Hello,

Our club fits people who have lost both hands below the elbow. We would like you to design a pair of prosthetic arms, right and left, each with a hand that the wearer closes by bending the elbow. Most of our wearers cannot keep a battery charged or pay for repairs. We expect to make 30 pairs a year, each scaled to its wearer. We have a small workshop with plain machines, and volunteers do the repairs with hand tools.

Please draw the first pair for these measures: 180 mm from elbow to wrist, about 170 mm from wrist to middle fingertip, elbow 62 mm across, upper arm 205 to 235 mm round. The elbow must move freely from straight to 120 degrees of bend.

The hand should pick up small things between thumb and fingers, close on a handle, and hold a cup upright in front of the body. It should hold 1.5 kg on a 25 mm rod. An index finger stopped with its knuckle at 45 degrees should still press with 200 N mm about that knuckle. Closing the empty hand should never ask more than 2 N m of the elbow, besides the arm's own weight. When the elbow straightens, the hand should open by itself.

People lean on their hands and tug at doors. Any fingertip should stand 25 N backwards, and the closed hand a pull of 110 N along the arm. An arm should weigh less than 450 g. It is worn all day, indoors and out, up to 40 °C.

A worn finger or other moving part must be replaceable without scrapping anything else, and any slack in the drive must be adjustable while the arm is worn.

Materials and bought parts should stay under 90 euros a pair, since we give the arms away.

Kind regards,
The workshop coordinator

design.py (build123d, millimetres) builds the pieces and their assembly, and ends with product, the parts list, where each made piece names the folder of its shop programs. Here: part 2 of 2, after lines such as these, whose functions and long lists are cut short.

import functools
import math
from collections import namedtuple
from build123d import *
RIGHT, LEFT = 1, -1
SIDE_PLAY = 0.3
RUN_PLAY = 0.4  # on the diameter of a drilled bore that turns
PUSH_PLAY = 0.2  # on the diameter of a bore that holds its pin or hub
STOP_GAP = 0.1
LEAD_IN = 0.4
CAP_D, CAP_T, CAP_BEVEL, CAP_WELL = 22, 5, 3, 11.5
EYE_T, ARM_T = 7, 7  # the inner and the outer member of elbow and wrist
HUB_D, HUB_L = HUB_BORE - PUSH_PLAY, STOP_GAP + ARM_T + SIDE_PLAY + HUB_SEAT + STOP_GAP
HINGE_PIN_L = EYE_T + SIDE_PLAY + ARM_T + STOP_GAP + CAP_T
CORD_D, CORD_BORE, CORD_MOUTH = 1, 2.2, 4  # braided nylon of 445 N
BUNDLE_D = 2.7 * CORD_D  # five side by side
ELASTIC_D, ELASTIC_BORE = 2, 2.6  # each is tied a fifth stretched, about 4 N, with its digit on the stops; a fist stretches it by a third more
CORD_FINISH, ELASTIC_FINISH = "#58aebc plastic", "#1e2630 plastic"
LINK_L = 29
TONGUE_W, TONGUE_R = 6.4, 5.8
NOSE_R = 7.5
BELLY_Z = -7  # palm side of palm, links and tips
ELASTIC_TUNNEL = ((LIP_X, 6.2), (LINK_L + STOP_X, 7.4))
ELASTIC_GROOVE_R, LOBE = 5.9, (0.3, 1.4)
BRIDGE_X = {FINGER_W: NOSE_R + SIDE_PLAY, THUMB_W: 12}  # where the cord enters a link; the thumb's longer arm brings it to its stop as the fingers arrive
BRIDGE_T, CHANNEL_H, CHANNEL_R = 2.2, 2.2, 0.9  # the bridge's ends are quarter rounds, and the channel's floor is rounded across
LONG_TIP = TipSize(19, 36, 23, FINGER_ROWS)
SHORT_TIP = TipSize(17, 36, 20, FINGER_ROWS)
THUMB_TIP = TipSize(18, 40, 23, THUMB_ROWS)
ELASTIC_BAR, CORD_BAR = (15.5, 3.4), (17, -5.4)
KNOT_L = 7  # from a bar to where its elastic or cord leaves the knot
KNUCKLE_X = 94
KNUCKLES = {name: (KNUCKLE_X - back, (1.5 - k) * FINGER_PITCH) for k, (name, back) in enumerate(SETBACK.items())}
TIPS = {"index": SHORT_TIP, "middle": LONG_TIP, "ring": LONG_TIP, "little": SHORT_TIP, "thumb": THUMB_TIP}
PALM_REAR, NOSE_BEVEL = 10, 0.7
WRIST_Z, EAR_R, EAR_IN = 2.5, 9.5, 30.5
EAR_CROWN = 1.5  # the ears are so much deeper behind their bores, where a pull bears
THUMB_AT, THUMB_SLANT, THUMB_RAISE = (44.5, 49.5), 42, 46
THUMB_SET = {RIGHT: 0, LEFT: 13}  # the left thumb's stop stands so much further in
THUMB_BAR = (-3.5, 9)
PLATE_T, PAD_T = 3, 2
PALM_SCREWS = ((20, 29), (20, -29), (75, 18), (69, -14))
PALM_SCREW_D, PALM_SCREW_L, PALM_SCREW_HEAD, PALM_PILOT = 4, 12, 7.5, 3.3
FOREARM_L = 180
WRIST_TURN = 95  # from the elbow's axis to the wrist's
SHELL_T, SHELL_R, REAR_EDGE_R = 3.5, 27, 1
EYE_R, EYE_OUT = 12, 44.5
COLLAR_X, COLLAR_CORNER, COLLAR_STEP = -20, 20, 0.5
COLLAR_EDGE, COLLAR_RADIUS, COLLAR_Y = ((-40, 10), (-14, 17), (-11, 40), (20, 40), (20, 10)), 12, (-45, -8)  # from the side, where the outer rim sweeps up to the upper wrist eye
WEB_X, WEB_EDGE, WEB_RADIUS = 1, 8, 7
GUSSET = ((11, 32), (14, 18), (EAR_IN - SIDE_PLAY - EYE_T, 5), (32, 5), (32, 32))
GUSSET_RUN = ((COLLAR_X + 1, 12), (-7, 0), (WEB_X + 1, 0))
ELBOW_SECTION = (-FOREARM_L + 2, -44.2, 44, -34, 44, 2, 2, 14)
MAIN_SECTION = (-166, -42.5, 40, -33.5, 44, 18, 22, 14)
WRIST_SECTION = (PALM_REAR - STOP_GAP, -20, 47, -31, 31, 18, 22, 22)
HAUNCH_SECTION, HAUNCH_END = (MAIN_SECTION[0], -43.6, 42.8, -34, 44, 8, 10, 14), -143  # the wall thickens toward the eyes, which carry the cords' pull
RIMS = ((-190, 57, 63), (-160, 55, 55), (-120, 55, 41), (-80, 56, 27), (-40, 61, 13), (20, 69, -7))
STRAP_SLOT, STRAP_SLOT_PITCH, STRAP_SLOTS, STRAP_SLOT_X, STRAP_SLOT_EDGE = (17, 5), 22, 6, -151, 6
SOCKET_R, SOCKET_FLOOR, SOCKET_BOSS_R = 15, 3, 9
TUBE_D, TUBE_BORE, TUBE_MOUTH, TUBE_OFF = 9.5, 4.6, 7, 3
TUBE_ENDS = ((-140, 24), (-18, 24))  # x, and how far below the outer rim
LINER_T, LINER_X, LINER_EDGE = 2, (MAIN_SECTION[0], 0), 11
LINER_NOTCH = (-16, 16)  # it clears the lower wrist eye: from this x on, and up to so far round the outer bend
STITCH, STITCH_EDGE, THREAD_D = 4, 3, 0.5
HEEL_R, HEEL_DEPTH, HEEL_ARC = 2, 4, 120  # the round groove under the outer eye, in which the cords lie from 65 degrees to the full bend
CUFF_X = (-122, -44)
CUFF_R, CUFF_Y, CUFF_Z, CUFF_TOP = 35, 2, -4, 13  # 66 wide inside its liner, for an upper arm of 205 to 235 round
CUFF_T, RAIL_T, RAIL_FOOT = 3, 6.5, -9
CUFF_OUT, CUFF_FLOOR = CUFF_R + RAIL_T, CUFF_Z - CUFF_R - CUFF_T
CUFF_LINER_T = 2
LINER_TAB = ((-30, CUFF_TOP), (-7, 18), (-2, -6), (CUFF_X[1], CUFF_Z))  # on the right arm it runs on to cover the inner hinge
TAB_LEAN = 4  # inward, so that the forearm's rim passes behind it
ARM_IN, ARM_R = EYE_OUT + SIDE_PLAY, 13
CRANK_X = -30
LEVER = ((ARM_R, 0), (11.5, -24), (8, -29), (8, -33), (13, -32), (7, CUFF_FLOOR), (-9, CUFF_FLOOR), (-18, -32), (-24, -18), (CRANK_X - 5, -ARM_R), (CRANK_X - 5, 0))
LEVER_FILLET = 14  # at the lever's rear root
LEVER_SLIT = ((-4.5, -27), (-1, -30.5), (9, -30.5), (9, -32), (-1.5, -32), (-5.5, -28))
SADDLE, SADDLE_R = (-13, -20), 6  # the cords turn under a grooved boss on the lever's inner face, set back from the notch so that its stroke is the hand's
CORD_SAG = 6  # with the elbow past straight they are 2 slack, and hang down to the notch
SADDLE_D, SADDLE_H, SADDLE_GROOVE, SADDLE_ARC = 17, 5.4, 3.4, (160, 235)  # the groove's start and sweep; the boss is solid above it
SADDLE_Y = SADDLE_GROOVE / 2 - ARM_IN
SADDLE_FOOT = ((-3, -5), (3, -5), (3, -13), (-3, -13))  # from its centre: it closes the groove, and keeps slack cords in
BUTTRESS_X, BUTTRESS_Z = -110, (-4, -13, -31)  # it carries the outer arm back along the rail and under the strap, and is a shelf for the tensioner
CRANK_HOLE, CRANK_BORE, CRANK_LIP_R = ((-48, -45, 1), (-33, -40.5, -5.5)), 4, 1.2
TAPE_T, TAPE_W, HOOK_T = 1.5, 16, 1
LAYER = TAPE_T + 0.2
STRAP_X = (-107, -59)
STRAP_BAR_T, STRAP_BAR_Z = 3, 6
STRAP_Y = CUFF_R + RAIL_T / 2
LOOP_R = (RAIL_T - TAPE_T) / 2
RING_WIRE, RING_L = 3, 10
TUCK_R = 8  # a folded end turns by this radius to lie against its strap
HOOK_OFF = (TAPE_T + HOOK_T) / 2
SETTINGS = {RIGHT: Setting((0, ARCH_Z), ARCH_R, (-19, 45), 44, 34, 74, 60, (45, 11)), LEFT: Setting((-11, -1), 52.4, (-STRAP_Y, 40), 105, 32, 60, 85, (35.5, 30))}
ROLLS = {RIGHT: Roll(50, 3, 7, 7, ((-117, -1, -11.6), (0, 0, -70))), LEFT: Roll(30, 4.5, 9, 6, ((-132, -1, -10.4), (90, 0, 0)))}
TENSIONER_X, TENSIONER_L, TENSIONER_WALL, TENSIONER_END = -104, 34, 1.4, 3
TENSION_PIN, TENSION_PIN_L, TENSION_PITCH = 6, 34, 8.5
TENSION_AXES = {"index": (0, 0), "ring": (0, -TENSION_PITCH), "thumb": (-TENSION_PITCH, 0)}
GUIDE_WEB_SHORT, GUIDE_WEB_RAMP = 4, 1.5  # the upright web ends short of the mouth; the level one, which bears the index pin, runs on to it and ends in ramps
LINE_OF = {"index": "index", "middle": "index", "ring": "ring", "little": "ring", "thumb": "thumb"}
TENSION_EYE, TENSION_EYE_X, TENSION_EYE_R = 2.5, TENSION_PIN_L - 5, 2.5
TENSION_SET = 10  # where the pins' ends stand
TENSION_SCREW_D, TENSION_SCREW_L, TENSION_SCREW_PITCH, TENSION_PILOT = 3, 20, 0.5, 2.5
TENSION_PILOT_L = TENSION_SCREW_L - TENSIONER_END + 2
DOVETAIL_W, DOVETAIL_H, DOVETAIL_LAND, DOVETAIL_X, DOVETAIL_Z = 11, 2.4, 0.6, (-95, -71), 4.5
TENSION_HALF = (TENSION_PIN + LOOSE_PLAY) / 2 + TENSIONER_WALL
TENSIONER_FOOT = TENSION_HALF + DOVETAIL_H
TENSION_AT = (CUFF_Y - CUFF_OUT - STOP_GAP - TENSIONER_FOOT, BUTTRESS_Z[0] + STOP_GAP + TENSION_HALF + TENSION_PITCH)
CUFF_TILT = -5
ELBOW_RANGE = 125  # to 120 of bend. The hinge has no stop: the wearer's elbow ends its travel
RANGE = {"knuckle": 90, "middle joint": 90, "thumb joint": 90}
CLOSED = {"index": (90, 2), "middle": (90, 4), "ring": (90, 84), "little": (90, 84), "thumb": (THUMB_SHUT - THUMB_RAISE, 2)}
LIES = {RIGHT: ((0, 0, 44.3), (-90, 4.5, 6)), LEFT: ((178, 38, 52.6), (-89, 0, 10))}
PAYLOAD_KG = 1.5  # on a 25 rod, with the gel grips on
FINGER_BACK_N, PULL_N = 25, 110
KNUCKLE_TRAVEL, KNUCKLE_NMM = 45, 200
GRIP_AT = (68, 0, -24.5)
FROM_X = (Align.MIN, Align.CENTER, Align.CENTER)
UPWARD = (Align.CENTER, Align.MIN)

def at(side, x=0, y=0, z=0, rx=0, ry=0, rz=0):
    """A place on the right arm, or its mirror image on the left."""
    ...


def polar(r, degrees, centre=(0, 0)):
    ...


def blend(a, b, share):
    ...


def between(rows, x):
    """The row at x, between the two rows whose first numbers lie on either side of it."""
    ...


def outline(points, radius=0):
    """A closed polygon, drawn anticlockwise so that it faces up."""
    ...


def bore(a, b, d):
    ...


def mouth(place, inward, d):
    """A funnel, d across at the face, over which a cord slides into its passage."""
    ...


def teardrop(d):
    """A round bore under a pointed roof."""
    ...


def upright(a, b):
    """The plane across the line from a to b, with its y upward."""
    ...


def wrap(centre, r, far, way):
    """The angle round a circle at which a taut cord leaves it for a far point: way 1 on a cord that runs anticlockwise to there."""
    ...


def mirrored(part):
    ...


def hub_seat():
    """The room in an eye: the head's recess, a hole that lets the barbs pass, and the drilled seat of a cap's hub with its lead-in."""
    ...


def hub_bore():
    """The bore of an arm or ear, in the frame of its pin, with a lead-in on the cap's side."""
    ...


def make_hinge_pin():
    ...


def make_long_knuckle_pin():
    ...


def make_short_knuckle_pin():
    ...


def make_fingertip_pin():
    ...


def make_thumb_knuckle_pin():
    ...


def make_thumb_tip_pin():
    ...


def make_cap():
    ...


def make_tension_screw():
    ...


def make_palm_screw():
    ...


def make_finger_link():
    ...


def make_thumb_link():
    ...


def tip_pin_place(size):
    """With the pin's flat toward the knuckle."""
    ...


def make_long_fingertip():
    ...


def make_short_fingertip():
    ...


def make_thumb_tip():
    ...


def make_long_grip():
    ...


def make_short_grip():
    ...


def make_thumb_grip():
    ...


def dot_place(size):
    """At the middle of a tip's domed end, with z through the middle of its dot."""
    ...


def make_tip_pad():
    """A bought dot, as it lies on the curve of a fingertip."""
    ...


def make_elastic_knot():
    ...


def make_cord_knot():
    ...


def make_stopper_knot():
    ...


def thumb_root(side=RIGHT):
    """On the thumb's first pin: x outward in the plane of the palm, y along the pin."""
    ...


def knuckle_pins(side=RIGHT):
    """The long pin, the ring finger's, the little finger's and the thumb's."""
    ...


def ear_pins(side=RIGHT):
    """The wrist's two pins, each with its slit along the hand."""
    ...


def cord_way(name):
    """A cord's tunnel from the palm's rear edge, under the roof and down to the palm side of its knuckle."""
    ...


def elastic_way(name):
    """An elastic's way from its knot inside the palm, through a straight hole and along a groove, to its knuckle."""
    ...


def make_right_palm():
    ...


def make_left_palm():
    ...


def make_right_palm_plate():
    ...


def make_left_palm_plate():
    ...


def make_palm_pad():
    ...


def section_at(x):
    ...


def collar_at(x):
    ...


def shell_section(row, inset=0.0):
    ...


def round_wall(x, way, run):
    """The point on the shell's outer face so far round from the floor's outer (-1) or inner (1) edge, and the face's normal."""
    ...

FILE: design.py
def below_rim(x, way, below):
    return round_wall(x, way, between(RIMS, x)[1 + (way > 0)] - below)


def opening(below, x0, x1):
    """All that lies beyond the two rims, or beyond a line so far below them."""
    wires = []
    for k in range(9):
        x = x0 + (x1 - x0) * k / 8
        (outer, n_out), (inner, n_in) = below_rim(x, -1, below), below_rim(x, 1, below)
        a, b = outer + n_out * 5, inner + n_in * 6
        wires.append(Wire.make_polygon([a, outer - n_out * 12, inner - n_in * 9, b, (x, 75, b.Z), (x, 75, 60), (x, a.Y - 8, 60)]))
    return Solid.make_loft(wires)


def tube_ends():
    return [point + normal * TUBE_OFF for point, normal in (below_rim(x, -1, below) for x, below in TUBE_ENDS)]


def wrist_place(side=RIGHT):
    """The hand's frame in the forearm's."""
    return at(side, rx=WRIST_TURN) * Pos(0, 0, -WRIST_Z)


def wrist_pins(side=RIGHT):
    return [wrist_place(side) * place for place in ear_pins(side)]


def arm_pins(side=RIGHT):
    """The elbow's two pins from the middle of its axis, each with its slit along the arm."""
    return [at(side, 0, way * (EYE_OUT - EYE_T), rz=90 * way) * Rot(90, 0, 0) for way in (-1, 1)]


def elbow_pins(side=RIGHT):
    return [Pos(-FOREARM_L, 0, 0) * place for place in arm_pins(side)]


def socket_outline():
    with BuildSketch() as sketch:
        Circle(SOCKET_R)
        Rectangle(SOCKET_R, 2 * SOCKET_R, align=(Align.MIN, Align.CENTER))
        with Locations((WRIST_SECTION[0], 0)):
            Rectangle(20, 40, align=(Align.MIN, Align.CENTER), mode=Mode.SUBTRACT)
    return sketch.sketch


def socket_pedestal(way):
    """It fills the wedge between a socket's floor and the collar's outer face."""
    with BuildPart() as pedestal:
        with BuildSketch(Plane.XZ.offset(way * (EAR_IN - SIDE_PLAY - SOCKET_FLOOR))):
            add(socket_outline())
            split(bisect_by=Plane.XZ, keep=Keep.BOTTOM)
        extrude(amount=-way * SOCKET_R)
    return Rot(WRIST_TURN, 0, 0) * pedestal.part


def wrist_eye(way):
    """An eye with a socket round the palm's ear and a floor that butts against the palm, which lock the wrist; and the room for that ear."""
    face, fit = Plane.XZ.offset(way * (EAR_IN - SIDE_PLAY)), EAR_R + STOP_GAP
    with BuildPart() as eye:
        with BuildSketch(face.offset(-way * SOCKET_FLOOR)):
            add(socket_outline())
        extrude(amount=way * (SOCKET_FLOOR + ARM_T))
        with BuildSketch(face):
            Circle(SOCKET_BOSS_R)
        extrude(amount=-way * EYE_T)
    with BuildPart() as room:
        with BuildSketch(face):
            with Locations((-EAR_CROWN, 0)):
                Circle(fit)
                Rectangle(20, 2 * fit, align=(Align.MIN, Align.CENTER))
            with Locations((1, 0)):
                Rectangle(19, 20, align=(Align.MIN, Align.MIN))
        extrude(amount=way * (ARM_T + 1))
    return Rot(WRIST_TURN, 0, 0) * eye.part, Rot(WRIST_TURN, 0, 0) * room.part


def collar_fill(sketch, stations):
    """A rib inside the collar, from a sketch along the wrist's axis and outward from it; at each station it lies so far out."""
    with BuildPart() as rib:
        loft([Rot(WRIST_TURN, 0, 0) * Pos(x, 0, out) * (Plane.YZ * sketch) for x, out in stations], ruled=True)
        loft([shell_section(collar_at(x), SHELL_T / 2) for x in (COLLAR_X, PALM_REAR + 1)], ruled=True, mode=Mode.INTERSECT)
    return rib.part


def collar_web():
    with BuildSketch() as web:
        Rectangle(2 * EAR_IN, EAR_IN, align=UPWARD)
        with Locations((0, WEB_EDGE)):
            RectangleRounded(2 * (EAR_IN - SIDE_PLAY - EYE_T), EAR_IN, WEB_RADIUS, align=(Align.CENTER, Align.MAX), mode=Mode.SUBTRACT)
    return collar_fill(web.sketch, ((WEB_X, 0), (WRIST_SECTION[0], 0)))


def cord_relief():
    """The groove under the outer eye, and from there to the tube the room through which the cords swing as the elbow bends."""
    tube, middle = tube_ends()[0], EYE_T / 2 - EYE_OUT
    r, lying = EYE_R - HEEL_DEPTH + HEEL_R, EYE_R - HEEL_DEPTH + BUNDLE_D / 2
    leaves = wrap((-FOREARM_L, 0), lying, (tube.X, tube.Z), 1)
    x, z = polar(r, leaves, (-FOREARM_L, 0))
    heel, end = Vector(x, middle, z), tube - Vector(1.5, 0, r - lying)
    with BuildPart() as relief:
        with BuildSketch(upright(heel, end).offset(-1)):
            with Locations((HEEL_R - SIDE_PLAY, HEEL_R + STOP_GAP)):
                RectangleRounded(EYE_R, 2 * EYE_R, HEEL_R, align=(Align.MAX, Align.MAX))
        extrude(amount=(end - heel).length + 1)
    with BuildPart() as groove:
        with BuildSketch(Plane(heel, x_dir=heel - Vector(-FOREARM_L, middle, 0), z_dir=(-math.sin(math.radians(leaves)), 0, math.cos(math.radians(leaves))))):
            Circle(HEEL_R)
            Rectangle(HEEL_DEPTH, 2 * HEEL_R, align=(Align.MIN, Align.CENTER))
        revolve(axis=Axis((-FOREARM_L, 0, 0), (0, 1, 0)), revolution_arc=HEEL_ARC)
    return relief.part, groove.part


@functools.cache
def make_right_forearm():
    haunch_end, collar_foot = (between((MAIN_SECTION, collar_at(COLLAR_X)), x) for x in (HAUNCH_END, COLLAR_X - COLLAR_STEP))
    outside = ((ELBOW_SECTION, 0), (HAUNCH_SECTION, 0), (haunch_end, 0), (collar_foot, 0), (collar_at(COLLAR_X), -COLLAR_STEP), (collar_at(WRIST_SECTION[0]), 0))
    inside = (((ELBOW_SECTION[0] - 1, *ELBOW_SECTION[1:]), EYE_T - SIDE_PLAY), (MAIN_SECTION, SHELL_T), (collar_at(COLLAR_X), SHELL_T), (collar_at(WRIST_SECTION[0] + 1), SHELL_T))
    start, end = tube_ends()
    along, normal = end - start, below_rim(COLLAR_X, -1, TUBE_ENDS[1][1])[1]
    tube = Plane(start, x_dir=along.cross(along.cross(normal)), z_dir=along)
    with BuildPart() as collar:
        with BuildSketch(Plane.XZ.offset(-COLLAR_Y[1])) as edge:
            add(outline(COLLAR_EDGE))
            fillet(edge.vertices().sort_by_distance(COLLAR_EDGE[1])[0], COLLAR_RADIUS)
        extrude(amount=COLLAR_Y[1] - COLLAR_Y[0])
    with BuildPart() as forearm:
        loft([shell_section(*row) for row in outside], ruled=True)
        with BuildSketch(tube):
            Circle(TUBE_D / 2)
            Rectangle(6, TUBE_D, align=(Align.MIN, Align.CENTER))
        extrude(amount=along.length)
        add([socket_pedestal(way) for way in (1, -1)])
        loft([shell_section(*row) for row in inside], ruled=True, mode=Mode.SUBTRACT)
        add(collar_fill(outline(GUSSET), GUSSET_RUN))
        add(opening(0, -FOREARM_L - 2, PALM_REAR + 2) - collar.part, mode=Mode.SUBTRACT)
        add(collar_web())
        with BuildSketch(upright(start, end).offset(-1)):
            add(teardrop(TUBE_BORE))
        extrude(amount=along.length + 2, mode=Mode.SUBTRACT)
        add([mouth(start, along, TUBE_MOUTH), mouth(end, -along, TUBE_MOUTH)], mode=Mode.SUBTRACT)
        with BuildSketch(Plane.XZ):  # the rear edge falls away from the eyes
            with BuildLine():
                under, foot = (-FOREARM_L + 1, 2 - EYE_R), (-FOREARM_L + 12, -40)
                Polyline(foot, (-FOREARM_L - 5, foot[1]), (-FOREARM_L - 5, under[1]), under)
                RadiusArc(under, foot, 60)
            make_face()
        extrude(amount=60, both=True, mode=Mode.SUBTRACT)
        fillet(forearm.edges(Select.LAST).filter_by(lambda e: abs(e.center().Y) < SHELL_T), REAR_EDGE_R)

        for way in (-1, 1):  # strap slots
            for k in range(STRAP_SLOTS):
                x = STRAP_SLOT_X + k * STRAP_SLOT_PITCH
                (middle, out), (ahead, _) = below_rim(x, way, STRAP_SLOT_EDGE), below_rim(x + 1, way, STRAP_SLOT_EDGE)
                onward = (ahead - middle).normalized()
                with BuildSketch(Plane(middle, x_dir=onward, z_dir=out - onward * out.dot(onward))):
                    RectangleRounded(*STRAP_SLOT, 2)
        extrude(amount=2 * SHELL_T, both=True, mode=Mode.SUBTRACT)

        with BuildSketch(Plane.XZ.offset(EYE_OUT - EYE_T), Plane.XZ.offset(-EYE_OUT)):  # elbow eyes
            with Locations((-FOREARM_L, 0)):
                Circle(EYE_R)
        extrude(amount=EYE_T)
        eyes, rooms = zip(wrist_eye(1), wrist_eye(-1))
        add(list(eyes))
        for room in (*rooms, *cord_relief()):
            add(room, mode=Mode.SUBTRACT)
        add([place * hub_seat() for place in (*wrist_pins(), *elbow_pins())], mode=Mode.SUBTRACT)
    return forearm.part


def make_left_forearm():
    return mirrored(make_right_forearm())


@functools.cache
def make_right_forearm_liner():
    rear, front = LINER_X
    notch = []
    for x in (LINER_NOTCH[0], front + 1):
        skin, normal = round_wall(x, -1, LINER_NOTCH[1])
        a, b = skin + normal, skin - normal * 12
        notch.append(Wire.make_polygon([a, b, (x, SOCKET_R, b.Z), (x, SOCKET_R, -EAR_IN - 5), (x, a.Y, -EAR_IN - 5)]))
    with BuildPart() as liner:
        loft([shell_section(section_at(x), SHELL_T) for x in LINER_X], ruled=True)
        loft([shell_section(section_at(x), SHELL_T + LINER_T) for x in (rear - 1, front + 1)], ruled=True, mode=Mode.SUBTRACT)
        add(opening(LINER_EDGE, rear - 2, front + 2), mode=Mode.SUBTRACT)
        add(Solid.make_loft(notch, ruled=True), mode=Mode.SUBTRACT)
    return liner.part


def make_left_forearm_liner():
    return mirrored(make_right_forearm_liner())


# ---------------------------------------------------------------- cuff and tensioner

def trough(r, top):
    """A U across the cuff."""
    with BuildSketch() as sketch:
        with Locations((CUFF_Y, CUFF_Z)):
            Circle(r)
            Rectangle(2 * r, r, align=UPWARD, mode=Mode.SUBTRACT)
            Rectangle(2 * r, top - CUFF_Z, align=UPWARD)
    return sketch.sketch


def dovetail(y, z, play=0.0):
    """The rail that stands out toward -y from a face at y."""
    wide, narrow, tip_y = DOVETAIL_W / 2 + play, DOVETAIL_W / 2 - 1.2 + play, y - DOVETAIL_H - play / 2
    flank = ((y + 1, narrow), (y - DOVETAIL_LAND, narrow), (tip_y + DOVETAIL_LAND, wide), (tip_y, wide))
    return outline([(out, z - half) for out, half in flank] + [(out, z + half) for out, half in flank[::-1]])


def buttress():
    """A rib that grows out of the outer rail toward the crank; its underside slopes into the shell."""
    (top, corner, foot), out, rail, front = BUTTRESS_Z, -ARM_IN - ARM_T, CUFF_Y - CUFF_OUT, CUFF_X[1]
    with BuildPart() as rib:
        for x, y, z in ((BUTTRESS_X, rail + 0.5, RAIL_FOOT), (front - 6, out, corner), (CRANK_X, out, corner)):
            with BuildSketch(Plane.YZ.offset(x)):
                add(outline(((y, top), (y, z), (rail + 16, foot), (rail + 16, top))))
        loft(ruled=True)
        extrude(Plane.YZ * trough(CUFF_R + 1, CUFF_TOP), amount=BUTTRESS_X, mode=Mode.SUBTRACT)
        with BuildSketch():  # ahead of the shell it follows the crank
            add(outline(((front, CUFF_Y - CUFF_R - 1), (CRANK_X, -ARM_IN), (CRANK_X, 0), (front, 0))))
        extrude(amount=foot - 1, mode=Mode.SUBTRACT)
    return rib.part


def saddle():
    """Its groove is a V, and flares toward the tube."""
    half, rim, (start, sweep_angle) = SADDLE_GROOVE / 2, SADDLE_D / 2 + 0.5, SADDLE_ARC
    with BuildPart() as boss:
        with BuildSketch(Plane.XZ.offset(ARM_IN)):
            Circle(SADDLE_D / 2)
            add(outline(SADDLE_FOOT, 2))
        extrude(amount=-SADDLE_H)
        with BuildSketch(Plane(Location((0, SADDLE_Y, 0), (0, -start, 0)))):
            add(outline(((SADDLE_R - 1.2 * half, 0), (SADDLE_R, -half), (rim, -half), (rim, half + 0.6), (rim - 1, half + 0.6), (SADDLE_R, half))))
        revolve(axis=Axis((0, 0, 0), (0, -1, 0)), revolution_arc=sweep_angle, mode=Mode.SUBTRACT)
    return Pos(SADDLE[0], 0, SADDLE[1]) * boss.part


@functools.cache
def make_right_cuff():
    rear, front = CUFF_X
    out = ARM_IN + ARM_T
    with BuildPart() as cuff:
        with BuildSketch(Plane.YZ.offset(rear)):
            add(trough(CUFF_R + CUFF_T, CUFF_TOP))
            rails = ((CUFF_OUT, CUFF_TOP), (CUFF_OUT, RAIL_FOOT), (CUFF_R - 4, RAIL_FOOT - 15))
            add(outline([(CUFF_Y + y, z) for y, z in rails] + [(CUFF_Y - y, z) for y, z in rails[::-1]]))
            add(trough(CUFF_R, CUFF_TOP + 1), mode=Mode.SUBTRACT)
        extrude(amount=front - rear)

        for way in (-1, 1):
            shell = CUFF_R + way * CUFF_Y
            with BuildSketch(Plane.XY.offset(-ARM_R)):  # cranks
                crank = ((front - 5, shell + 1), (front, shell + 1), (CRANK_X, ARM_IN), (CRANK_X, out), (CRANK_X - 5, out), (front - 5, shell + RAIL_T))
                add(outline([(x, way * y) for x, y in crank]))
            extrude(amount=ARM_R + CUFF_TOP)
            with BuildSketch(Plane.XZ.offset(-way * ARM_IN)) as arm:  # the outer arm runs on as the lever
                Circle(ARM_R)
                Rectangle(-CRANK_X, 2 * ARM_R, align=(Align.MAX, Align.CENTER))
                if way < 0:
                    add(outline(LEVER))
                    fillet(arm.vertices().sort_by_distance(LEVER[-3])[0], LEVER_FILLET)
            extrude(amount=-way * ARM_T)
        add([place * hub_bore() for place in arm_pins()], mode=Mode.SUBTRACT)
        add(buttress())

        add(saddle())
        with BuildSketch(Plane.XZ.offset(out)):  # the notch in the lever's end
            add(outline(LEVER_SLIT))
        extrude(amount=-ARM_T, mode=Mode.SUBTRACT)
        with BuildSketch(upright(*CRANK_HOLE).offset(-3)):
            add(teardrop(CRANK_BORE))
        extrude(amount=math.dist(*CRANK_HOLE) + 4, mode=Mode.SUBTRACT)
        fillet(cuff.edges(Select.LAST).filter_by(GeomType.ELLIPSE).sort_by_distance(CRANK_HOLE[1])[0], CRANK_LIP_R)

        with BuildSketch(Plane.YZ.offset(DOVETAIL_X[0])):
            add(dovetail(CUFF_Y - CUFF_OUT, DOVETAIL_Z))
        extrude(amount=DOVETAIL_X[1] - DOVETAIL_X[0])

        with BuildSketch(*[Plane.YZ.offset(x) for x in STRAP_X]):  # each strap turns round a bar that lies sunk in the rail
            for way in (-1, 1):
                with Locations((CUFF_Y + way * STRAP_Y, STRAP_BAR_Z - LOOP_R - TAPE_T)):
                    Rectangle(RAIL_T + 1, 20, align=UPWARD)
                with Locations((CUFF_Y + way * STRAP_Y, STRAP_BAR_Z)):
                    Circle(STRAP_BAR_T / 2, mode=Mode.SUBTRACT)
                    Rectangle(STRAP_BAR_T, 20, align=UPWARD, mode=Mode.SUBTRACT)
        extrude(amount=TAPE_W / 2 + 0.5, both=True, mode=Mode.SUBTRACT)
    return cuff.part


def make_left_cuff():
    return mirrored(make_right_cuff())


def cuff_liner(tab):
    rear, front = CUFF_X
    with BuildPart() as liner:
        with BuildSketch(Plane.YZ.offset(rear)):
            add(trough(CUFF_R, CUFF_TOP))
            add(trough(CUFF_R - CUFF_LINER_T, CUFF_TOP + 1), mode=Mode.SUBTRACT)
        extrude(amount=front - rear)
        if tab:
            with BuildSketch(Plane(Location((front, CUFF_Y + CUFF_R, 0), (0, 0, -TAB_LEAN)) * Plane.XZ.location)):
                add(outline([(x - front, z) for x, z in ((front, CUFF_TOP), *tab)]))
            extrude(amount=CUFF_LINER_T)
    return liner.part


def make_right_cuff_liner():
    return cuff_liner(LINER_TAB)


def make_left_cuff_liner():
    return mirrored(cuff_liner(None))


@functools.cache
def make_right_tensioner():
    far, guide, corner = TENSION_PITCH + TENSION_HALF, TENSION_HALF - TENSIONER_WALL, 0.6
    with BuildPart() as box:
        with BuildSketch(Plane.YZ) as section:
            add(outline(((TENSIONER_FOOT, TENSION_HALF), (-far, TENSION_HALF), (-far, 0.5 - TENSION_HALF), (0.5 - TENSION_HALF, -far), (TENSIONER_FOOT, -far))))
            fillet(section.vertices().filter_by(lambda v: v.X < 0), 3)
        extrude(amount=TENSIONER_L)
        with BuildSketch(Plane.YZ.offset(TENSIONER_END)):  # a guide for each pin
            with Locations(*TENSION_AXES.values()):
                RectangleRounded(2 * guide, 2 * guide, corner)
        extrude(amount=TENSIONER_L, mode=Mode.SUBTRACT)
        with BuildSketch(Plane.XZ):  # ramps on the level web
            for z, way in ((-guide, -1), (guide - TENSION_PITCH, 1)):
                add(outline(((TENSIONER_L - GUIDE_WEB_RAMP, z), (TENSIONER_L, z), (TENSIONER_L, z + way * LEAD_IN))))
        extrude(amount=guide - corner, both=True, mode=Mode.SUBTRACT)
        with BuildSketch(Plane.YZ.offset(TENSIONER_L)):  # the upright web's end
            with Locations((-TENSION_PITCH / 2, 0)):
                Rectangle(TENSION_PITCH, 2 * guide)
        extrude(amount=-GUIDE_WEB_SHORT, mode=Mode.SUBTRACT)
        with BuildSketch(Plane.YZ):
            with Locations(*TENSION_AXES.values()):
                Circle((TENSION_SCREW_D + RUN_PLAY) / 2)
        extrude(amount=TENSIONER_END, mode=Mode.SUBTRACT)
        with BuildSketch(Plane.YZ.offset(DOVETAIL_X[0] - TENSIONER_X)):  # the cords draw the groove's end against the rail
            add(dovetail(TENSIONER_FOOT + STOP_GAP, DOVETAIL_Z - TENSION_AT[1], PUSH_PLAY))
        extrude(amount=TENSIONER_L, mode=Mode.SUBTRACT)
    return box.part


def make_left_tensioner():
    return mirrored(make_right_tensioner())


def make_tension_pin():
    with BuildPart() as pin:
        Box(TENSION_PIN_L, TENSION_PIN, TENSION_PIN, align=FROM_X)
        chamfer(pin.edges(), LEAD_IN)
        add(bore((0, 0, 0), (TENSION_PILOT_L, 0, 0), TENSION_PILOT), mode=Mode.SUBTRACT)
        with Locations((TENSION_EYE_X, 0, 0)):
            Cylinder(TENSION_EYE / 2, TENSION_PIN, mode=Mode.SUBTRACT)
        with BuildSketch(Plane.XZ):  # the line turns round a bar with full radii
            with Locations((TENSION_EYE_X, 0)):
                Rectangle(TENSION_EYE / 2 + TENSION_EYE_R, TENSION_PIN, align=(Align.MIN, Align.CENTER))
            with Locations((TENSION_EYE_X + TENSION_EYE / 2, 0)):
                RectangleRounded(3 * TENSION_EYE_R, TENSION_PIN, TENSION_EYE_R, align=(Align.MIN, Align.CENTER), mode=Mode.SUBTRACT)
        extrude(amount=TENSION_EYE / 2, both=True, mode=Mode.SUBTRACT)
    return pin.part


# ---------------------------------------------------------------- straps: drawn in x and z, their width along y

def straights(nodes):
    """The straight runs of a band round nodes (x, z, r): r > 0 turns left round the node, r < 0 right, 0 is an end. Each is (from, to, heading)."""
    runs = []
    for (ax, az, ar), (bx, bz, br) in zip(nodes, nodes[1:]):
        heading = math.degrees(math.atan2(bz - az, bx - ax) - math.asin((br - ar) / math.hypot(bx - ax, bz - az)))
        runs.append((polar(-ar, heading + 90, (ax, az)), polar(-br, heading + 90, (bx, bz)), heading))
    return runs


def turns(nodes):
    """The angle through which the band turns at each node between its ends."""
    runs = straights(nodes)
    return [(b[2] - a[2]) % math.copysign(360, r) for a, b, (_, _, r) in zip(runs, runs[1:], nodes[1:])]


def band(nodes, thickness, width):
    runs = straights(nodes)
    with BuildPart() as strap:
        with BuildSketch(Plane.XZ):
            with BuildLine():
                faces = [[(polar(off, heading + 90, a), polar(off, heading + 90, b)) for a, b, heading in runs] for off in (thickness / 2, -thickness / 2)]
                for face in faces:
                    for a, b in face:
                        Line(a, b)
                    for (_, a), (b, _), (_, _, heading) in zip(face, face[1:], runs):
                        TangentArc(a, b, tangent=polar(1, heading))
                Line(faces[0][0][0], faces[1][0][0])
                Line(faces[0][-1][1], faces[1][-1][1])
            make_face()
        extrude(amount=width / 2, both=True)
    return strap.part


def tuck(setting, r, angle):
    """The centre of the turn by which a layer on a radius r of the arch steps inward."""
    return polar(r - TUCK_R + 0.12, angle, setting.centre)


def long_strap_nodes(side):
    """Loop tape, pile outward: sewn round the inner bar, over the arm, through the ring and back, where it steps down and its hook patch takes the pile."""
    setting = SETTINGS[side]
    arch, r, closed = setting.centre, setting.r, setting.r + 2 * HOOK_OFF + 0.05
    over_bar = [(STRAP_Y + LOOP_R - TUCK_R, CUFF_TOP, TUCK_R)] if side == LEFT else []
    return ((*polar(r - LAYER + 0.05, setting.end, arch), 0), (*arch, LAYER - r), (*tuck(setting, r - LAYER, setting.tuck), -TUCK_R), (STRAP_Y, STRAP_BAR_Z, LOOP_R), *over_bar, (*arch, r),
            (*polar(RING_L, setting.slope, setting.ring), -LOOP_R - HOOK_T), (*arch, -closed - HOOK_T - 0.05), (*tuck(setting, closed + HOOK_T + 0.05, setting.pile), -TUCK_R),
            (*arch, -closed), (*setting.tail, 0))


def hook_patch_nodes(side):
    """Hook tape, sewn on the long strap from the end of its bare pile to the tail."""
    setting, nodes = SETTINGS[side], long_strap_nodes(side)
    _, end, going = straights(nodes)[-1]
    first = setting.pile + 3
    start = polar(-2, first + 90, polar(setting.r + HOOK_OFF, first, setting.centre))
    return ((*start, 0), *[(x, z, r + HOOK_OFF) for x, z, r in nodes[-6:-1]], (*polar(HOOK_OFF, going - 90, polar(-2, going, end)), 0))


def ring_strap_nodes(side):
    """Sewn round the ring and round the outer bar; on the right it follows the arch, on the left it is one upright loop."""
    setting, bar = SETTINGS[side], (-STRAP_Y, STRAP_BAR_Z)
    if side == RIGHT:
        arch, r, (x, z) = setting.centre, setting.r, tuck(setting, setting.r - LAYER, setting.tuck - 6)
        return ((*polar(r - 2 * LAYER + 0.05, 150, arch), 0), (*arch, 2 * LAYER - r), (*setting.ring, LOOP_R), (*arch, r), (*bar, LOOP_R),
                (-x, z, -TUCK_R), (*arch, LAYER - r), (*polar(r - LAYER + 0.05, 127, arch), 0))
    inner, lap = LOOP_R - STRAP_Y, setting.ring[1] - TUCK_R
    return ((inner - LAYER, CUFF_TOP + 0.5, 0), (inner - LAYER + TUCK_R, lap, -TUCK_R), (*setting.ring, LOOP_R), (*bar, LOOP_R), (inner, lap, 0))


def roll_nodes(roll):
    """Half turns, each half a layer wider than the last."""
    halves = [((-1) ** k * LAYER / 2, -(k % 2) * LAYER / 2, roll.core + k * LAYER / 2) for k in range(2 * roll.turns)]
    return ((-LAYER / 2, -roll.core, 0), *halves, (LAYER * 2, halves[-1][1] - halves[-1][2], 0))


def forearm_strap(roll):
    """In use its tongue goes out through a slot of one rim, under the shell and in through the other rim's, until the shoulder stops it.

    The wide part then wraps on over the stump and round the shell, and closes on the tongue.
    """
    nodes = roll_nodes(roll)
    shoulder = (*blend(*straights(nodes)[roll.tongue][:2], 0.5), 0)
    with BuildPart() as strap:
        add(band((shoulder, *nodes[roll.tongue + 1:]), TAPE_T, roll.width))
        with Locations((0, (roll.width - TAPE_W) / 2, 0)):
            add(band((*nodes[:roll.tongue + 1], shoulder), TAPE_T, TAPE_W))
    return strap.part


def make_right_long_strap():
    return band(long_strap_nodes(RIGHT), TAPE_T, TAPE_W)


def make_left_long_strap():
    return band(long_strap_nodes(LEFT), TAPE_T, TAPE_W)


def make_right_hook_patch():
    return band(hook_patch_nodes(RIGHT), HOOK_T, TAPE_W)


def make_left_hook_patch():
    return band(hook_patch_nodes(LEFT), HOOK_T, TAPE_W)


def make_right_ring_strap():
    return band(ring_strap_nodes(RIGHT), TAPE_T, TAPE_W)


def make_left_ring_strap():
    return band(ring_strap_nodes(LEFT), TAPE_T, TAPE_W)


def make_wide_forearm_strap():
    return forearm_strap(ROLLS[RIGHT])

def make_narrow_forearm_strap():
    return forearm_strap(ROLLS[LEFT])


def make_strap_ring():
    with BuildPart() as ring:
        with BuildSketch(mode=Mode.PRIVATE) as middle:
            RectangleRounded(RING_L, TAPE_W + 2 * RING_WIRE, RING_WIRE)
        path = middle.wire()
        with BuildSketch(Plane(path @ 0, z_dir=path % 0)):
            Circle(RING_WIRE / 2)
        sweep(path=path)
    return ring.part


# ---------------------------------------------------------------- where everything lies

SIDES = {RIGHT: "right", LEFT: "left"}
FOREARM = {s: Pos(*wrist) * Rot(0, 0, heading) * Rot(0, pitch, 0) * Rot(roll, 0, 0) for s, (wrist, (heading, pitch, roll)) in LIES.items()}
HAND = {s: FOREARM[s] * wrist_place(s) for s in SIDES}
CUFF = {s: FOREARM[s] * at(s, -FOREARM_L, ry=CUFF_TILT) for s in SIDES}
TENSIONER = {s: CUFF[s] * at(s, TENSIONER_X, *TENSION_AT) for s in SIDES}
ADJUSTER = {(s, line): TENSIONER[s] * at(s, 0, y, z) for s in SIDES for line, (y, z) in TENSION_AXES.items()}
STRAPS = {s: [CUFF[s] * at(s, x, CUFF_Y, rz=90) for x in STRAP_X] for s in SIDES}
RING = {s: Location((setting.ring[0], 0, setting.ring[1]), (0, -setting.slope, 0)) * Pos(RING_L / 2, 0, 0) for s, setting in SETTINGS.items()}
HINGE_PINS = [FOREARM[s] * place for s in SIDES for place in (*elbow_pins(s), *wrist_pins(s))]
CAPS = [place * Pos(HINGE_PIN_L - CAP_T, 0, 0) * Rot(0, 90, 0) for place in HINGE_PINS]
LINK = {(s, name): HAND[s] * (thumb_root(s) * Rot(0, THUMB_RAISE + THUMB_SET[s], 0) if name == "thumb" else at(s, *KNUCKLES[name])) for s in SIDES for name in TIPS}
TIP = {digit: place * Pos(LINK_L, 0, 0) for digit, place in LINK.items()}
FINGERS = [digit for digit in LINK if digit[1] != "thumb"]
PLATE = {s: HAND[s] * Pos(0, 0, BELLY_Z - PLATE_T) for s in SIDES}
ELASTIC_KNOT = Location((ELASTIC_BAR[0], 0, ELASTIC_BAR[1]), (0, 15, 0))
CORD_KNOT = Location((CORD_BAR[0], 0, CORD_BAR[1]), (0, 2, 0))
BOSS_KNOT = Location((THUMB_BAR[0], 0, THUMB_BAR[1]), (0, 105, 0))


def point(frame, *xyz):
    return [round(v, 2) for v in (frame * Pos(*xyz)).position]


def way_of(frame, *xyz):
    return [round(v, 4) for v in ((frame * Pos(*xyz)).position - frame.position).normalized()]


def move(frame, *xyz):
    return [round(v, 3) for v in (frame * Pos(*xyz)).position - frame.position]


def in_hand(side, points):
    return [point(HAND[side], x, side * y, z) for x, y, z in points]


def stopper_place(side, name):
    knot_at, hole = map(Vector, in_hand(side, elastic_way(name)[:2]))
    return Plane(knot_at, z_dir=knot_at - hole).location


def cable(d, finish, stations):
    """A cable through (body, point) stations, each with the direction that its neighbours give it."""
    points = [Vector(p) for _, p in stations]
    legs = [b - a for a, b in zip(points, points[1:])]
    ways = [legs[0], *(a / a.length ** 2 + b / b.length ** 2 for a, b in zip(legs, legs[1:])), legs[-1]]
    return {"d": d, "finish": finish, "through": [[body, p, [round(v, 3) for v in way.normalized()]] for (body, p), way in zip(stations, ways)]}


def elastic(side, name):
    hand, link, tip_frame = f"{SIDES[side]} forearm", LINK[side, name], TIP[side, name]
    over_lobe = (LINK_L + LOBE[0], LOBE[1] + TONGUE_R + ELASTIC_D / 2)
    if name == "thumb":
        anchor = [point(HAND[side] * thumb_root(side), *p) for p in ((THUMB_BAR[0] + 2.5, 0, THUMB_BAR[1] + 0.3), (1.5, 0, 7.6))]
    else:
        anchor = in_hand(side, elastic_way(name))
    return cable(ELASTIC_D, ELASTIC_FINISH, [
        *[(hand, p) for p in anchor],
        *[(f"{SIDES[side]} {name} link", point(link, x, 0, z)) for x, z in (*[blend(*ELASTIC_TUNNEL, share) for share in (0.08, 0.25, 1)], over_lobe)],
        (f"{SIDES[side]} {name} tip", point(tip_frame * ELASTIC_KNOT, -KNOT_L, 0, 0))])


def hem(side, way):
    """The running stitch along an edge of the forearm's liner."""
    stations = []
    for k, x in enumerate(range(LINER_X[0] + STITCH, LINER_NOTCH[0] if way > 0 else LINER_X[1], STITCH)):
        skin, normal = below_rim(x, way, LINER_EDGE + STITCH_EDGE)
        p = skin - normal * (SHELL_T + LINER_T + THREAD_D * (0.5 if k % 2 else -1))
        stations.append((f"{SIDES[side]} forearm", point(FOREARM[side], p.X, side * p.Y, p.Z)))
    return cable(THREAD_D, "#5b646c plastic", stations)


def closing_cord(side, name):
    """From the knot under a tip through link, palm and tube, round the saddle and through the crank to a tension pin's eye."""
    arm, line = SIDES[side], LINE_OF[name]
    dy, dz = polar((BUNDLE_D - CORD_D) / 2, 72 * list(TIPS).index(name))  # its place in the bundle
    start, end = tube_ends()
    tube = [end + (start - end) * share + Vector(0, dy, dz) for share in (-0.01, 0.03, 0.5, 0.97, 1)]
    tunnel = Edge.make_spline([Vector(p) for p in cord_way(name)])
    rear_edge = (wrist_place() * Pos(*cord_way(name)[0])).position
    over_collar = []
    for share in (0.3, 0.55, 0.8):
        p = rear_edge + (tube[0] - rear_edge) * share
        skin = shell_section(collar_at(p.X)).outer_wire().intersect(Axis(p, (0, 1, 0)))
        over_collar.append(Vector(p.X, min(p.Y, min(v.Y for v in skin) - 0.8), p.Z))
    crank = [blend(*CRANK_HOLE, share) for share in (1.05, 0.75, 0.3, 0)]
    tube_mouth = (Rot(0, -CUFF_TILT, 0) * Pos(start + Vector(FOREARM_L, 0, 0))).position
    under_saddle = Vector(SADDLE[0], SADDLE_Y, SADDLE[1] - SADDLE_R)
    ahead, behind = (tube_mouth + (under_saddle - tube_mouth) * share - Vector(0, 0, 4 * CORD_SAG * share * (1 - share)) for share in (0.45, 0.75))
    leaves, comes = wrap(SADDLE, SADDLE_R, (behind.X, behind.Z), 1), wrap(SADDLE, SADDLE_R, crank[0][::2], -1) - 360
    turn = [(x, SADDLE_Y, z) for x, z in (polar(SADDLE_R, leaves + (comes - leaves) * k / 3, SADDLE) for k in range(4))]
    tube.append((Pos(-FOREARM_L, 0, 0) * Rot(0, CUFF_TILT, 0) * Pos(ahead)).position + Vector(0, dy, dz))
    cuff = [tuple(behind), *turn, blend(turn[-1], crank[0], 0.5), *crank]
    up = -1 if name in ("middle", "little") else 1  # one line loops through the eye and serves two fingers
    eye = [(TENSION_SET + TENSION_EYE_X + x, 0, up * z) for x, z in ((7, 3.5), (3.8, 3.5), (1.6, 2.6), (0.7, 0))]
    if name == "thumb":  # its own line goes right through, and is hitched to its standing part
        eye += [(x, y, -z) for x, y, z in eye[-2::-1]] + [(eye[0][0] + 2, 0, 0), (eye[0][0] + 4, 0, eye[0][2] - 1)]
    return cable(CORD_D, CORD_FINISH, [
        (f"{arm} {name} tip", point(TIP[side, name] * CORD_KNOT, -KNOT_L, 0, 0)),
        *[(f"{arm} {name} link", point(LINK[side, name], x, 0, BELLY_Z + BRIDGE_T + CORD_D / 2)) for x in (LINK_L - NOSE_R - BRIDGE_T, BRIDGE_X[TIPS[name].rows[0][1]] + BRIDGE_T)],
        *[(f"{arm} forearm", p) for p in in_hand(side, [tunnel @ (k / 14) for k in range(14, -1, -1)])],
        *[(f"{arm} forearm", point(FOREARM[side], p.X, side * p.Y, p.Z)) for p in (*over_collar, *tube)],
        *[("cuffs", point(CUFF[side], x, side * (y + dy), z + dz)) for x, y, z in cuff],
        *[(f"{arm} {line} tension pin", point(ADJUSTER[side, line], *p)) for p in eye]])


if __name__ == "__main__":
    finger_link, long_tip, short_tip, fingertip_pin = make_finger_link(), make_long_fingertip(), make_short_fingertip(), make_fingertip_pin()
    thumb_link, thumb_tip, thumb_tip_pin, thumb_knuckle_pin = make_thumb_link(), make_thumb_tip(), make_thumb_tip_pin(), make_thumb_knuckle_pin()
    long_knuckle_pin, short_knuckle_pin, hinge_pin, cap = make_long_knuckle_pin(), make_short_knuckle_pin(), make_hinge_pin(), make_cap()
    long_grip, short_grip, thumb_grip, tip_pad = make_long_grip(), make_short_grip(), make_thumb_grip(), make_tip_pad()
    palm_pad, palm_screw, tension_pin, tension_screw = make_palm_pad(), make_palm_screw(), make_tension_pin(), make_tension_screw()
    elastic_knot, cord_knot, stopper_knot = make_elastic_knot(), make_cord_knot(), make_stopper_knot()
    right_long_strap, right_ring_strap, left_long_strap, left_ring_strap = make_right_long_strap(), make_right_ring_strap(), make_left_long_strap(), make_left_ring_strap()
    strap_ring, right_hook_patch, left_hook_patch = make_strap_ring(), make_right_hook_patch(), make_left_hook_patch()
    assembly = Compound(children=[
        CUFF[RIGHT] * make_right_cuff(),  # Right cuff-1
        CUFF[LEFT] * make_left_cuff(),  # Left cuff-1
        CUFF[RIGHT] * make_right_cuff_liner(),  # Right cuff liner-1
        CUFF[LEFT] * make_left_cuff_liner(),  # Left cuff liner-1
        *[place * right_long_strap for place in STRAPS[RIGHT]],  # Right long strap
        *[place * left_long_strap for place in STRAPS[LEFT]],  # Left long strap
        *[place * right_hook_patch for place in STRAPS[RIGHT]],  # Right hook patch
        *[place * left_hook_patch for place in STRAPS[LEFT]],  # Left hook patch
        *[place * right_ring_strap for place in STRAPS[RIGHT]],  # Right ring strap
        *[place * left_ring_strap for place in STRAPS[LEFT]],  # Left ring strap
        *[place * RING[s] * strap_ring for s in SIDES for place in STRAPS[s]],  # Strap ring
        TENSIONER[RIGHT] * make_right_tensioner(),  # Right tensioner-1
        TENSIONER[LEFT] * make_left_tensioner(),  # Left tensioner-1
        *[place * Pos(TENSION_SET, 0, 0) * tension_pin for place in ADJUSTER.values()],  # Tension pin
        *[place * Rot(0, -90, 0) * tension_screw for place in ADJUSTER.values()],  # Tension screw
        FOREARM[RIGHT] * make_right_forearm(),  # Right forearm-1
        FOREARM[LEFT] * make_left_forearm(),  # Left forearm-1
        FOREARM[RIGHT] * make_right_forearm_liner(),  # Right forearm liner-1
        FOREARM[LEFT] * make_left_forearm_liner(),  # Left forearm liner-1
        FOREARM[RIGHT] * Location(*ROLLS[RIGHT].place) * make_wide_forearm_strap(),  # Wide forearm strap-1
        FOREARM[LEFT] * Location(*ROLLS[LEFT].place) * make_narrow_forearm_strap(),  # Narrow forearm strap-1
        *[place * hinge_pin for place in HINGE_PINS],  # Hinge pin
        *[place * cap for place in CAPS],  # Cap
        HAND[RIGHT] * make_right_palm(),  # Right palm-1
        HAND[LEFT] * make_left_palm(),  # Left palm-1
        PLATE[RIGHT] * make_right_palm_plate(),  # Right palm plate-1
        PLATE[LEFT] * make_left_palm_plate(),  # Left palm plate-1
        *[PLATE[s] * at(s, x, y) * Rot(180, 0, 0) * palm_screw for s in SIDES for x, y in PALM_SCREWS],  # Palm screw
        PLATE[RIGHT] * Pos(0, 0, -PAD_T) * palm_pad,  # Palm pad-1
        PLATE[LEFT] * Rot(180, 0, 0) * palm_pad,  # Palm pad-2
        *[HAND[s] * knuckle_pins(s)[0] * long_knuckle_pin for s in SIDES],  # Long knuckle pin
        *[HAND[s] * place * short_knuckle_pin for s in SIDES for place in knuckle_pins(s)[1:3]],  # Short knuckle pin
        *[HAND[s] * knuckle_pins(s)[3] * thumb_knuckle_pin for s in SIDES],  # Thumb knuckle pin
        *[LINK[digit] * finger_link for digit in FINGERS],  # Finger link
        *[TIP[digit] * long_tip for digit in FINGERS if TIPS[digit[1]] is LONG_TIP],  # Long fingertip
        *[TIP[digit] * short_tip for digit in FINGERS if TIPS[digit[1]] is SHORT_TIP],  # Short fingertip
        *[TIP[digit] * tip_pin_place(LONG_TIP) * fingertip_pin for digit in FINGERS],  # Fingertip pin
        *[LINK[s, "thumb"] * thumb_link for s in SIDES],  # Thumb link
        *[TIP[s, "thumb"] * thumb_tip for s in SIDES],  # Thumb tip
        *[TIP[s, "thumb"] * tip_pin_place(THUMB_TIP) * thumb_tip_pin for s in SIDES],  # Thumb tip pin
        *[TIP[s, "index"] * short_grip for s in SIDES],  # Index grip
        *[TIP[s, "middle"] * long_grip for s in SIDES],  # Middle grip
        *[TIP[s, "thumb"] * thumb_grip for s in SIDES],  # Thumb grip
        *[TIP[LEFT, name] * dot_place(TIPS[name]) * tip_pad for name in ("ring", "little")],  # Tip pad
        *[place * CORD_KNOT * cord_knot for place in TIP.values()],  # Cord knot
        *[place * ELASTIC_KNOT * elastic_knot for place in TIP.values()],  # Elastic knot
        *[HAND[s] * thumb_root(s) * BOSS_KNOT * elastic_knot for s in SIDES],  # Elastic knot
        *[stopper_place(*digit) * stopper_knot for digit in FINGERS],  # Stopper knot
    ])

    BROWN, BLACK, GEL = "#b5774b plastic", "#23282d plastic", "#4b57b8 plastic"
    printed = ["Finger link", "Long fingertip", "Short fingertip", "Thumb link", "Thumb tip", "Fingertip pin", "Thumb tip pin", "Long knuckle pin",
               "Short knuckle pin", "Thumb knuckle pin", "Cap", "Tension pin"]
    printed += [f"{arm} {piece}" for arm in ("Right", "Left") for piece in ("cuff", "tensioner", "forearm", "palm", "palm plate")]
    foam = ["Left cuff liner", "Right forearm liner", "Left forearm liner", "Palm pad"]
    tape = ["Right long strap", "Left long strap", "Right ring strap", "Left ring strap", "Right hook patch", "Left hook patch", "Wide forearm strap", "Narrow forearm strap"]

    def made(name, material, finish):
        return {"folder": name.lower().replace(" ", "_"), "material": material, "finish": finish}

    def forming_screw(name, d, pitch, start, length):
        return {"bought": name, "material": "stainless steel 304", "finish": "stainless steel",
                "threads": [{"male": True, "d": d, "pitch": -pitch, "from": [0, 0, -start], "to": [0, 0, -length]}]}

    pieces = {
        **{name: made(name, "ASA", BROWN) for name in printed},
        "Hinge pin": made("Hinge pin", "ASA", "#d8472b plastic"),
        **{name: made(name, "foam", BLACK) for name in foam},
        "Right cuff liner": made("Right cuff liner", "foam", "#10a8f0 plastic"),
        **{name: made(name, "fabric", "#17191e plastic") for name in tape},
        "Strap ring": {"bought": "rectangular strap ring 19 x 7 inside, 3 mm wire", "material": "stainless steel 304", "finish": "stainless steel"},
        "Tension screw": forming_screw("thread-forming pan head screw M3 x 20, stainless", TENSION_SCREW_D, TENSION_SCREW_PITCH, 0, TENSION_SCREW_L),
        "Palm screw": forming_screw("thread-forming countersunk screw M4 x 12, stainless", PALM_SCREW_D, 0.7, 2, PALM_SCREW_L),
        **{f"{digit} grip": {"bought": f"stretch-on gel fingertip grip, for a tip of {size}", "material": "TPE", "finish": GEL}
           for digit, size in (("Index", "14 x 37"), ("Middle", "14 x 42"), ("Thumb", "17 x 42"))},
        "Tip pad": {"bought": "self-adhesive rubber grip dot 11 x 1", "material": "rubber", "finish": "#e9e9d2 plastic"},
        "Cord knot": {"bought": "knot in braided nylon line 1 mm, 445 N", "material": "fabric", "finish": CORD_FINISH},
        "Elastic knot": {"bought": "two half hitches in elastic cord 2 mm", "material": "rubber", "finish": ELASTIC_FINISH},
        "Stopper knot": {"bought": "stopper knot in elastic cord 2 mm", "material": "rubber", "finish": ELASTIC_FINISH},
    }

    bodies, joins, joints, couples, stops, order, tools = {"cuffs": []}, [], [], [], [], [], []

    def put(copy, frame=None, *way, travel=20):
        step = {"put": copy if isinstance(copy, list) else [copy]}
        return {**step, "from": way_of(frame, *way), "travel": travel} if frame else step

    def hinge(name, on, moves, frame, axis, ends, **more):
        joints.append({"name": name, "type": "hinge", "on": on, "moves": moves, "at": point(frame, 0, 0, 0), "axis": way_of(frame, *axis), "range": ends, **more})

    for a, (s, arm) in enumerate(SIDES.items()):
        own = lambda piece: f"{arm.title()} {piece}-1"
        nth = lambda piece, k=0, each=1: f"{piece}-{a * each + k + 1}"
        elbow, forearm, hand = f"{arm} elbow", f"{arm} forearm", HAND[s]
        roll = "Wide forearm strap-1" if s == RIGHT else "Narrow forearm strap-1"
        knuckle_pin = {"middle": nth("Long knuckle pin"), "ring": nth("Short knuckle pin", 0, 2), "little": nth("Short knuckle pin", 1, 2), "thumb": nth("Thumb knuckle pin")}
        pin_frames = dict(zip(knuckle_pin, knuckle_pins(s)))
        pins, caps, screws = ([nth(piece, k, 4) for k in range(4)] for piece in ("Hinge pin", "Cap", "Palm screw"))
        stoppers, boss_knot = [nth("Stopper knot", k, 4) for k in range(4)], f"Elastic knot-{len(TIP) + a + 1}"
        bodies[forearm] = [own("forearm"), own("forearm liner"), roll, own("palm"), own("palm plate"), nth("Palm pad"), boss_knot,
                           *pins, *caps, *screws, *stoppers, *knuckle_pin.values()]
        hinge(elbow, "cuffs", forearm, CUFF[s], (0, -1, 0), [0, ELBOW_RANGE], holds_by="hand")
        tools.append({"on": own("palm"), "at": point(hand, *GRIP_AT), "payload_kg": PAYLOAD_KG})

        hand_steps, dressing = [put(own("palm"))], []
        for k, (name, size) in enumerate(TIPS.items()):
            digit = f"{arm} {name}"
            if name == "thumb":
                link, tip_copy, pin = nth("Thumb link"), nth("Thumb tip"), nth("Thumb tip pin")
                first, second, ahead = "thumb base", "thumb joint", THUMB_SET[s]
            else:
                link, pin = nth("Finger link", k, 4), nth("Fingertip pin", k, 4)
                tip_copy = nth("Long fingertip", k - 1, 2) if size is LONG_TIP else nth("Short fingertip", k // 3, 2)
                first, second, ahead = "knuckle", "middle joint", 0
            knots = [nth("Cord knot", k, 5), nth("Elastic knot", k, 5)]
            bodies[f"{digit} link"], bodies[f"{digit} tip"] = [link], [tip_copy, pin, *knots]
            joins += [[pin, tip_copy, "snap"], *[[tied, tip_copy, "tie"] for tied in knots]]
            shut = {first: CLOSED[name][0] - ahead, second: CLOSED[name][1]}
            for kind, on, moves, frame in ((first, forearm, f"{digit} link", LINK[s, name]), (second, f"{digit} link", f"{digit} tip", TIP[s, name])):
                joint = f"{arm} {kind}" if name == "thumb" else f"{digit} {kind}"
                hinge(joint, on, moves, frame, (0, 1, 0), [0, RANGE.get(kind, shut[kind])])
                stops.append({"joint": joint, "at": 0, "between": [link, own("palm") if kind == first else tip_copy]})
                if kind == "thumb base":
                    stops.append({"joint": joint, "at": shut[kind], "between": [link, own("palm")]})
                couples.append({"follows": joint, "drive": elbow, "ratio": shut[kind] / ELBOW_RANGE, "cable": True})
            order.append({"group": digit, "steps": [put(link), put(tip_copy, TIP[s, name], 1, 0, 0), put(pin, TIP[s, name], 0, 1, 0)]})
            hand_steps.append(put(f"@{digit}", LINK[s, name], 1, 0, 0, travel=25))
            if name in knuckle_pin:
                joins.append([knuckle_pin[name], own("palm"), "snap"])
                hand_steps.append(put(knuckle_pin[name], hand * pin_frames[name], -1, 0, 0, travel=45))
            dressing += [{"put": [tied], "in_place": "tied"} for tied in knots]
            if name in ("index", "middle", "thumb"):
                grip = nth(f"{name.title()} grip")
                bodies[f"{digit} tip"].append(grip)
                joins.append([grip, tip_copy, "press"])  # it is rolled on, holds by its stretch and is drawn stretched
                dressing.append({"put": [grip], "along": tip_copy})
            elif s == LEFT:
                dot = f"Tip pad-{k - 1}"
                bodies[f"{digit} tip"].append(dot)
                joins.append([dot, tip_copy, "glue"])
                dressing.append(put(dot, TIP[s, name] * dot_place(size), 0, 0, 1))
        joins += [[boss_knot, own("palm"), "tie"], *[[p, c, "snap"] for p, c in zip(pins, caps)]]
        # the foam is self-adhesive; the pad peels off to reach the plate's screws and the elastics' knots
        joins += [[nth("Palm pad"), own("palm plate"), "glue"], [own("forearm liner"), own("forearm"), "glue"], [own("cuff liner"), own("cuff"), "glue"]]
        joins.append([own("tensioner"), own("cuff"), "glue"])  # the dovetail carries the cords' pull; a drop keeps it on when they are slack
        joins.append([roll, own("forearm liner"), "rests"])
        hand_steps += [{"put": [boss_knot, *stoppers], "in_place": "tied"}, *dressing,
                       put(own("palm plate"), hand, 0, 0, -1, travel=8), put(screws, hand, 0, 0, -1, travel=14), put(nth("Palm pad"), hand, 0, 0, -1, travel=8)]
        order.append({"group": f"{arm} hand", "steps": hand_steps})

        def pinned(k):
            frame = HINGE_PINS[4 * a + k]
            path = [move(frame, -HINGE_PIN_L - 4, 0, 0), *([move(FOREARM[s], -45, 0, 0)] if k > 1 else []), move(FOREARM[s], 0, 0, 70)]
            return [{"put": [pins[k]], "path": path}, put(caps[k], frame, 1, 0, 0, travel=HUB_L + CAP_T + 3)]

        liner_way = [move(FOREARM[s], x, s * y, z) for x, y, z in ((0, 1.6, 4.8), (-25, 0, 0), (0, 17, 68))]
        order.append({"group": f"{arm} forearm and hand", "steps": [
            put(own("forearm")), put(f"@{arm} hand", hand, 1, 0, 0, travel=25), *pinned(2), *pinned(3), {"put": [own("forearm liner")], "path": liner_way}]})

        order.append(put(own("cuff"), CUFF[s], 0, 0, 1))
        for k, line in enumerate(TENSION_AXES):
            frame, slider, screw = ADJUSTER[s, line], nth("Tension pin", k, 3), nth("Tension screw", k, 3)
            bodies[f"{arm} {line} tension pin"], bodies[f"{arm} {line} tension screw"] = [slider], [screw]
            take_up, engaged = TENSION_SET - TENSIONER_END, TENSION_SCREW_L - TENSION_SET
            guide, at_pin = f"{arm} {line} take-up", point(frame, TENSION_SET, 0, 0)
            # when the cords pull, they hold the screw's head against the box; turning it draws the pin back
            joints.append({"name": guide, "type": "slide", "on": "cuffs", "moves": f"{arm} {line} tension pin", "at": at_pin, "axis": way_of(frame, -1, 0, 0),
                           "range": [0, take_up], "holds_by": "load"})
            joints.append({"name": f"{arm} {line} adjuster", "type": "screw", "on": f"{arm} {line} tension pin", "moves": f"{arm} {line} tension screw", "at": at_pin,
                           "axis": way_of(frame, 1, 0, 0), "pitch": TENSION_SCREW_PITCH, "range": [360 * mm / TENSION_SCREW_PITCH for mm in (-engaged - 1, take_up)],
                           "after": {guide: take_up}, "comes_out": True, "holds_by": [screw, slider]})
            stops += [{"joint": guide, "at": end, "between": [copy, own("tensioner")]} for end, copy in ((0, screw), (take_up, slider))]
        order += [{"group": f"{arm} tensioner", "steps": [
            put(own("tensioner")), put([nth("Tension pin", k, 3) for k in range(3)], CUFF[s], 1, 0, 0, travel=30),
            put([nth("Tension screw", k, 3) for k in range(3)], CUFF[s], -1, 0, 0, travel=22)]}, put(f"@{arm} tensioner", CUFF[s], -1, 0, 0, travel=70)]
        order += [put(f"@{arm} forearm and hand", CUFF[s], 1, 0, 0, travel=45), *pinned(0), *pinned(1), put(own("cuff liner"), CUFF[s], 0, 0, 1, travel=60)]
        for k in range(2):
            ring, short, long, patch = nth("Strap ring", k, 2), *(f"{arm.title()} {piece}-{k + 1}" for piece in ("ring strap", "long strap", "hook patch"))
            joins += [[short, own("cuff"), "sew"], [long, own("cuff"), "sew"], [short, ring, "tie"], [patch, long, "sew"]]
            order += [{"put": [copy], "in_place": "threaded"} for copy in (short, ring, long, patch)]
        order.append(put(roll, FOREARM[s], 0, 0, 1, travel=60))

    product = {
        "name": "Reborn Hand, elbow-driven prosthetic arms (right and left)",
        "yearly": 30,
        "pieces": pieces,
        "bodies": bodies,
        "joins": joins,
        "joints": joints,
        "stops": stops,
        "couples": couples,
        "tools": tools,
        "drives": [],  # the wearer's elbow is the only supply: there is no motor, board, sensor or wire
        "cables": [lay(*digit) for digit in LINK for lay in (closing_cord, elastic)] + [hem(s, way) for s in SIDES for way in (-1, 1)],
        "order": order,
        "show": [{"move": {"right elbow": ELBOW_RANGE}, "seconds": 1.5}, {"move": {"right elbow": 0, "left elbow": ELBOW_RANGE}, "seconds": 1.5},
                 {"move": {"right elbow": 60, "left elbow": 60}, "seconds": 1.5}, {"move": {"right elbow": 0, "left elbow": 0}, "seconds": 1.5}],
        "stands": False,
        "mounted": ["Right cuff-1", "Left cuff-1"],  # each is strapped to its wearer's upper arm
        "spec": {
            "grams": 620,
            "work": [{"drive": f"{arm} elbow", "by": "arm", "out": f"{arm} index knuckle", "travel": KNUCKLE_TRAVEL, "newtons": KNUCKLE_NMM} for arm in SIDES.values()],
            "loads": [
                {"on": "Long fingertip-1", "newtons": FINGER_BACK_N, "way": way_of(HAND[RIGHT], 0, 0, 1), "at": point(TIP[RIGHT, "middle"] * dot_place(LONG_TIP), 0, 0, 0)},
                {"on": "Right palm-1", "newtons": PULL_N, "way": way_of(HAND[RIGHT], 1, 0, 0), "at": point(HAND[RIGHT], KNUCKLE_X - 10, 0, 0)}],
        },
    }
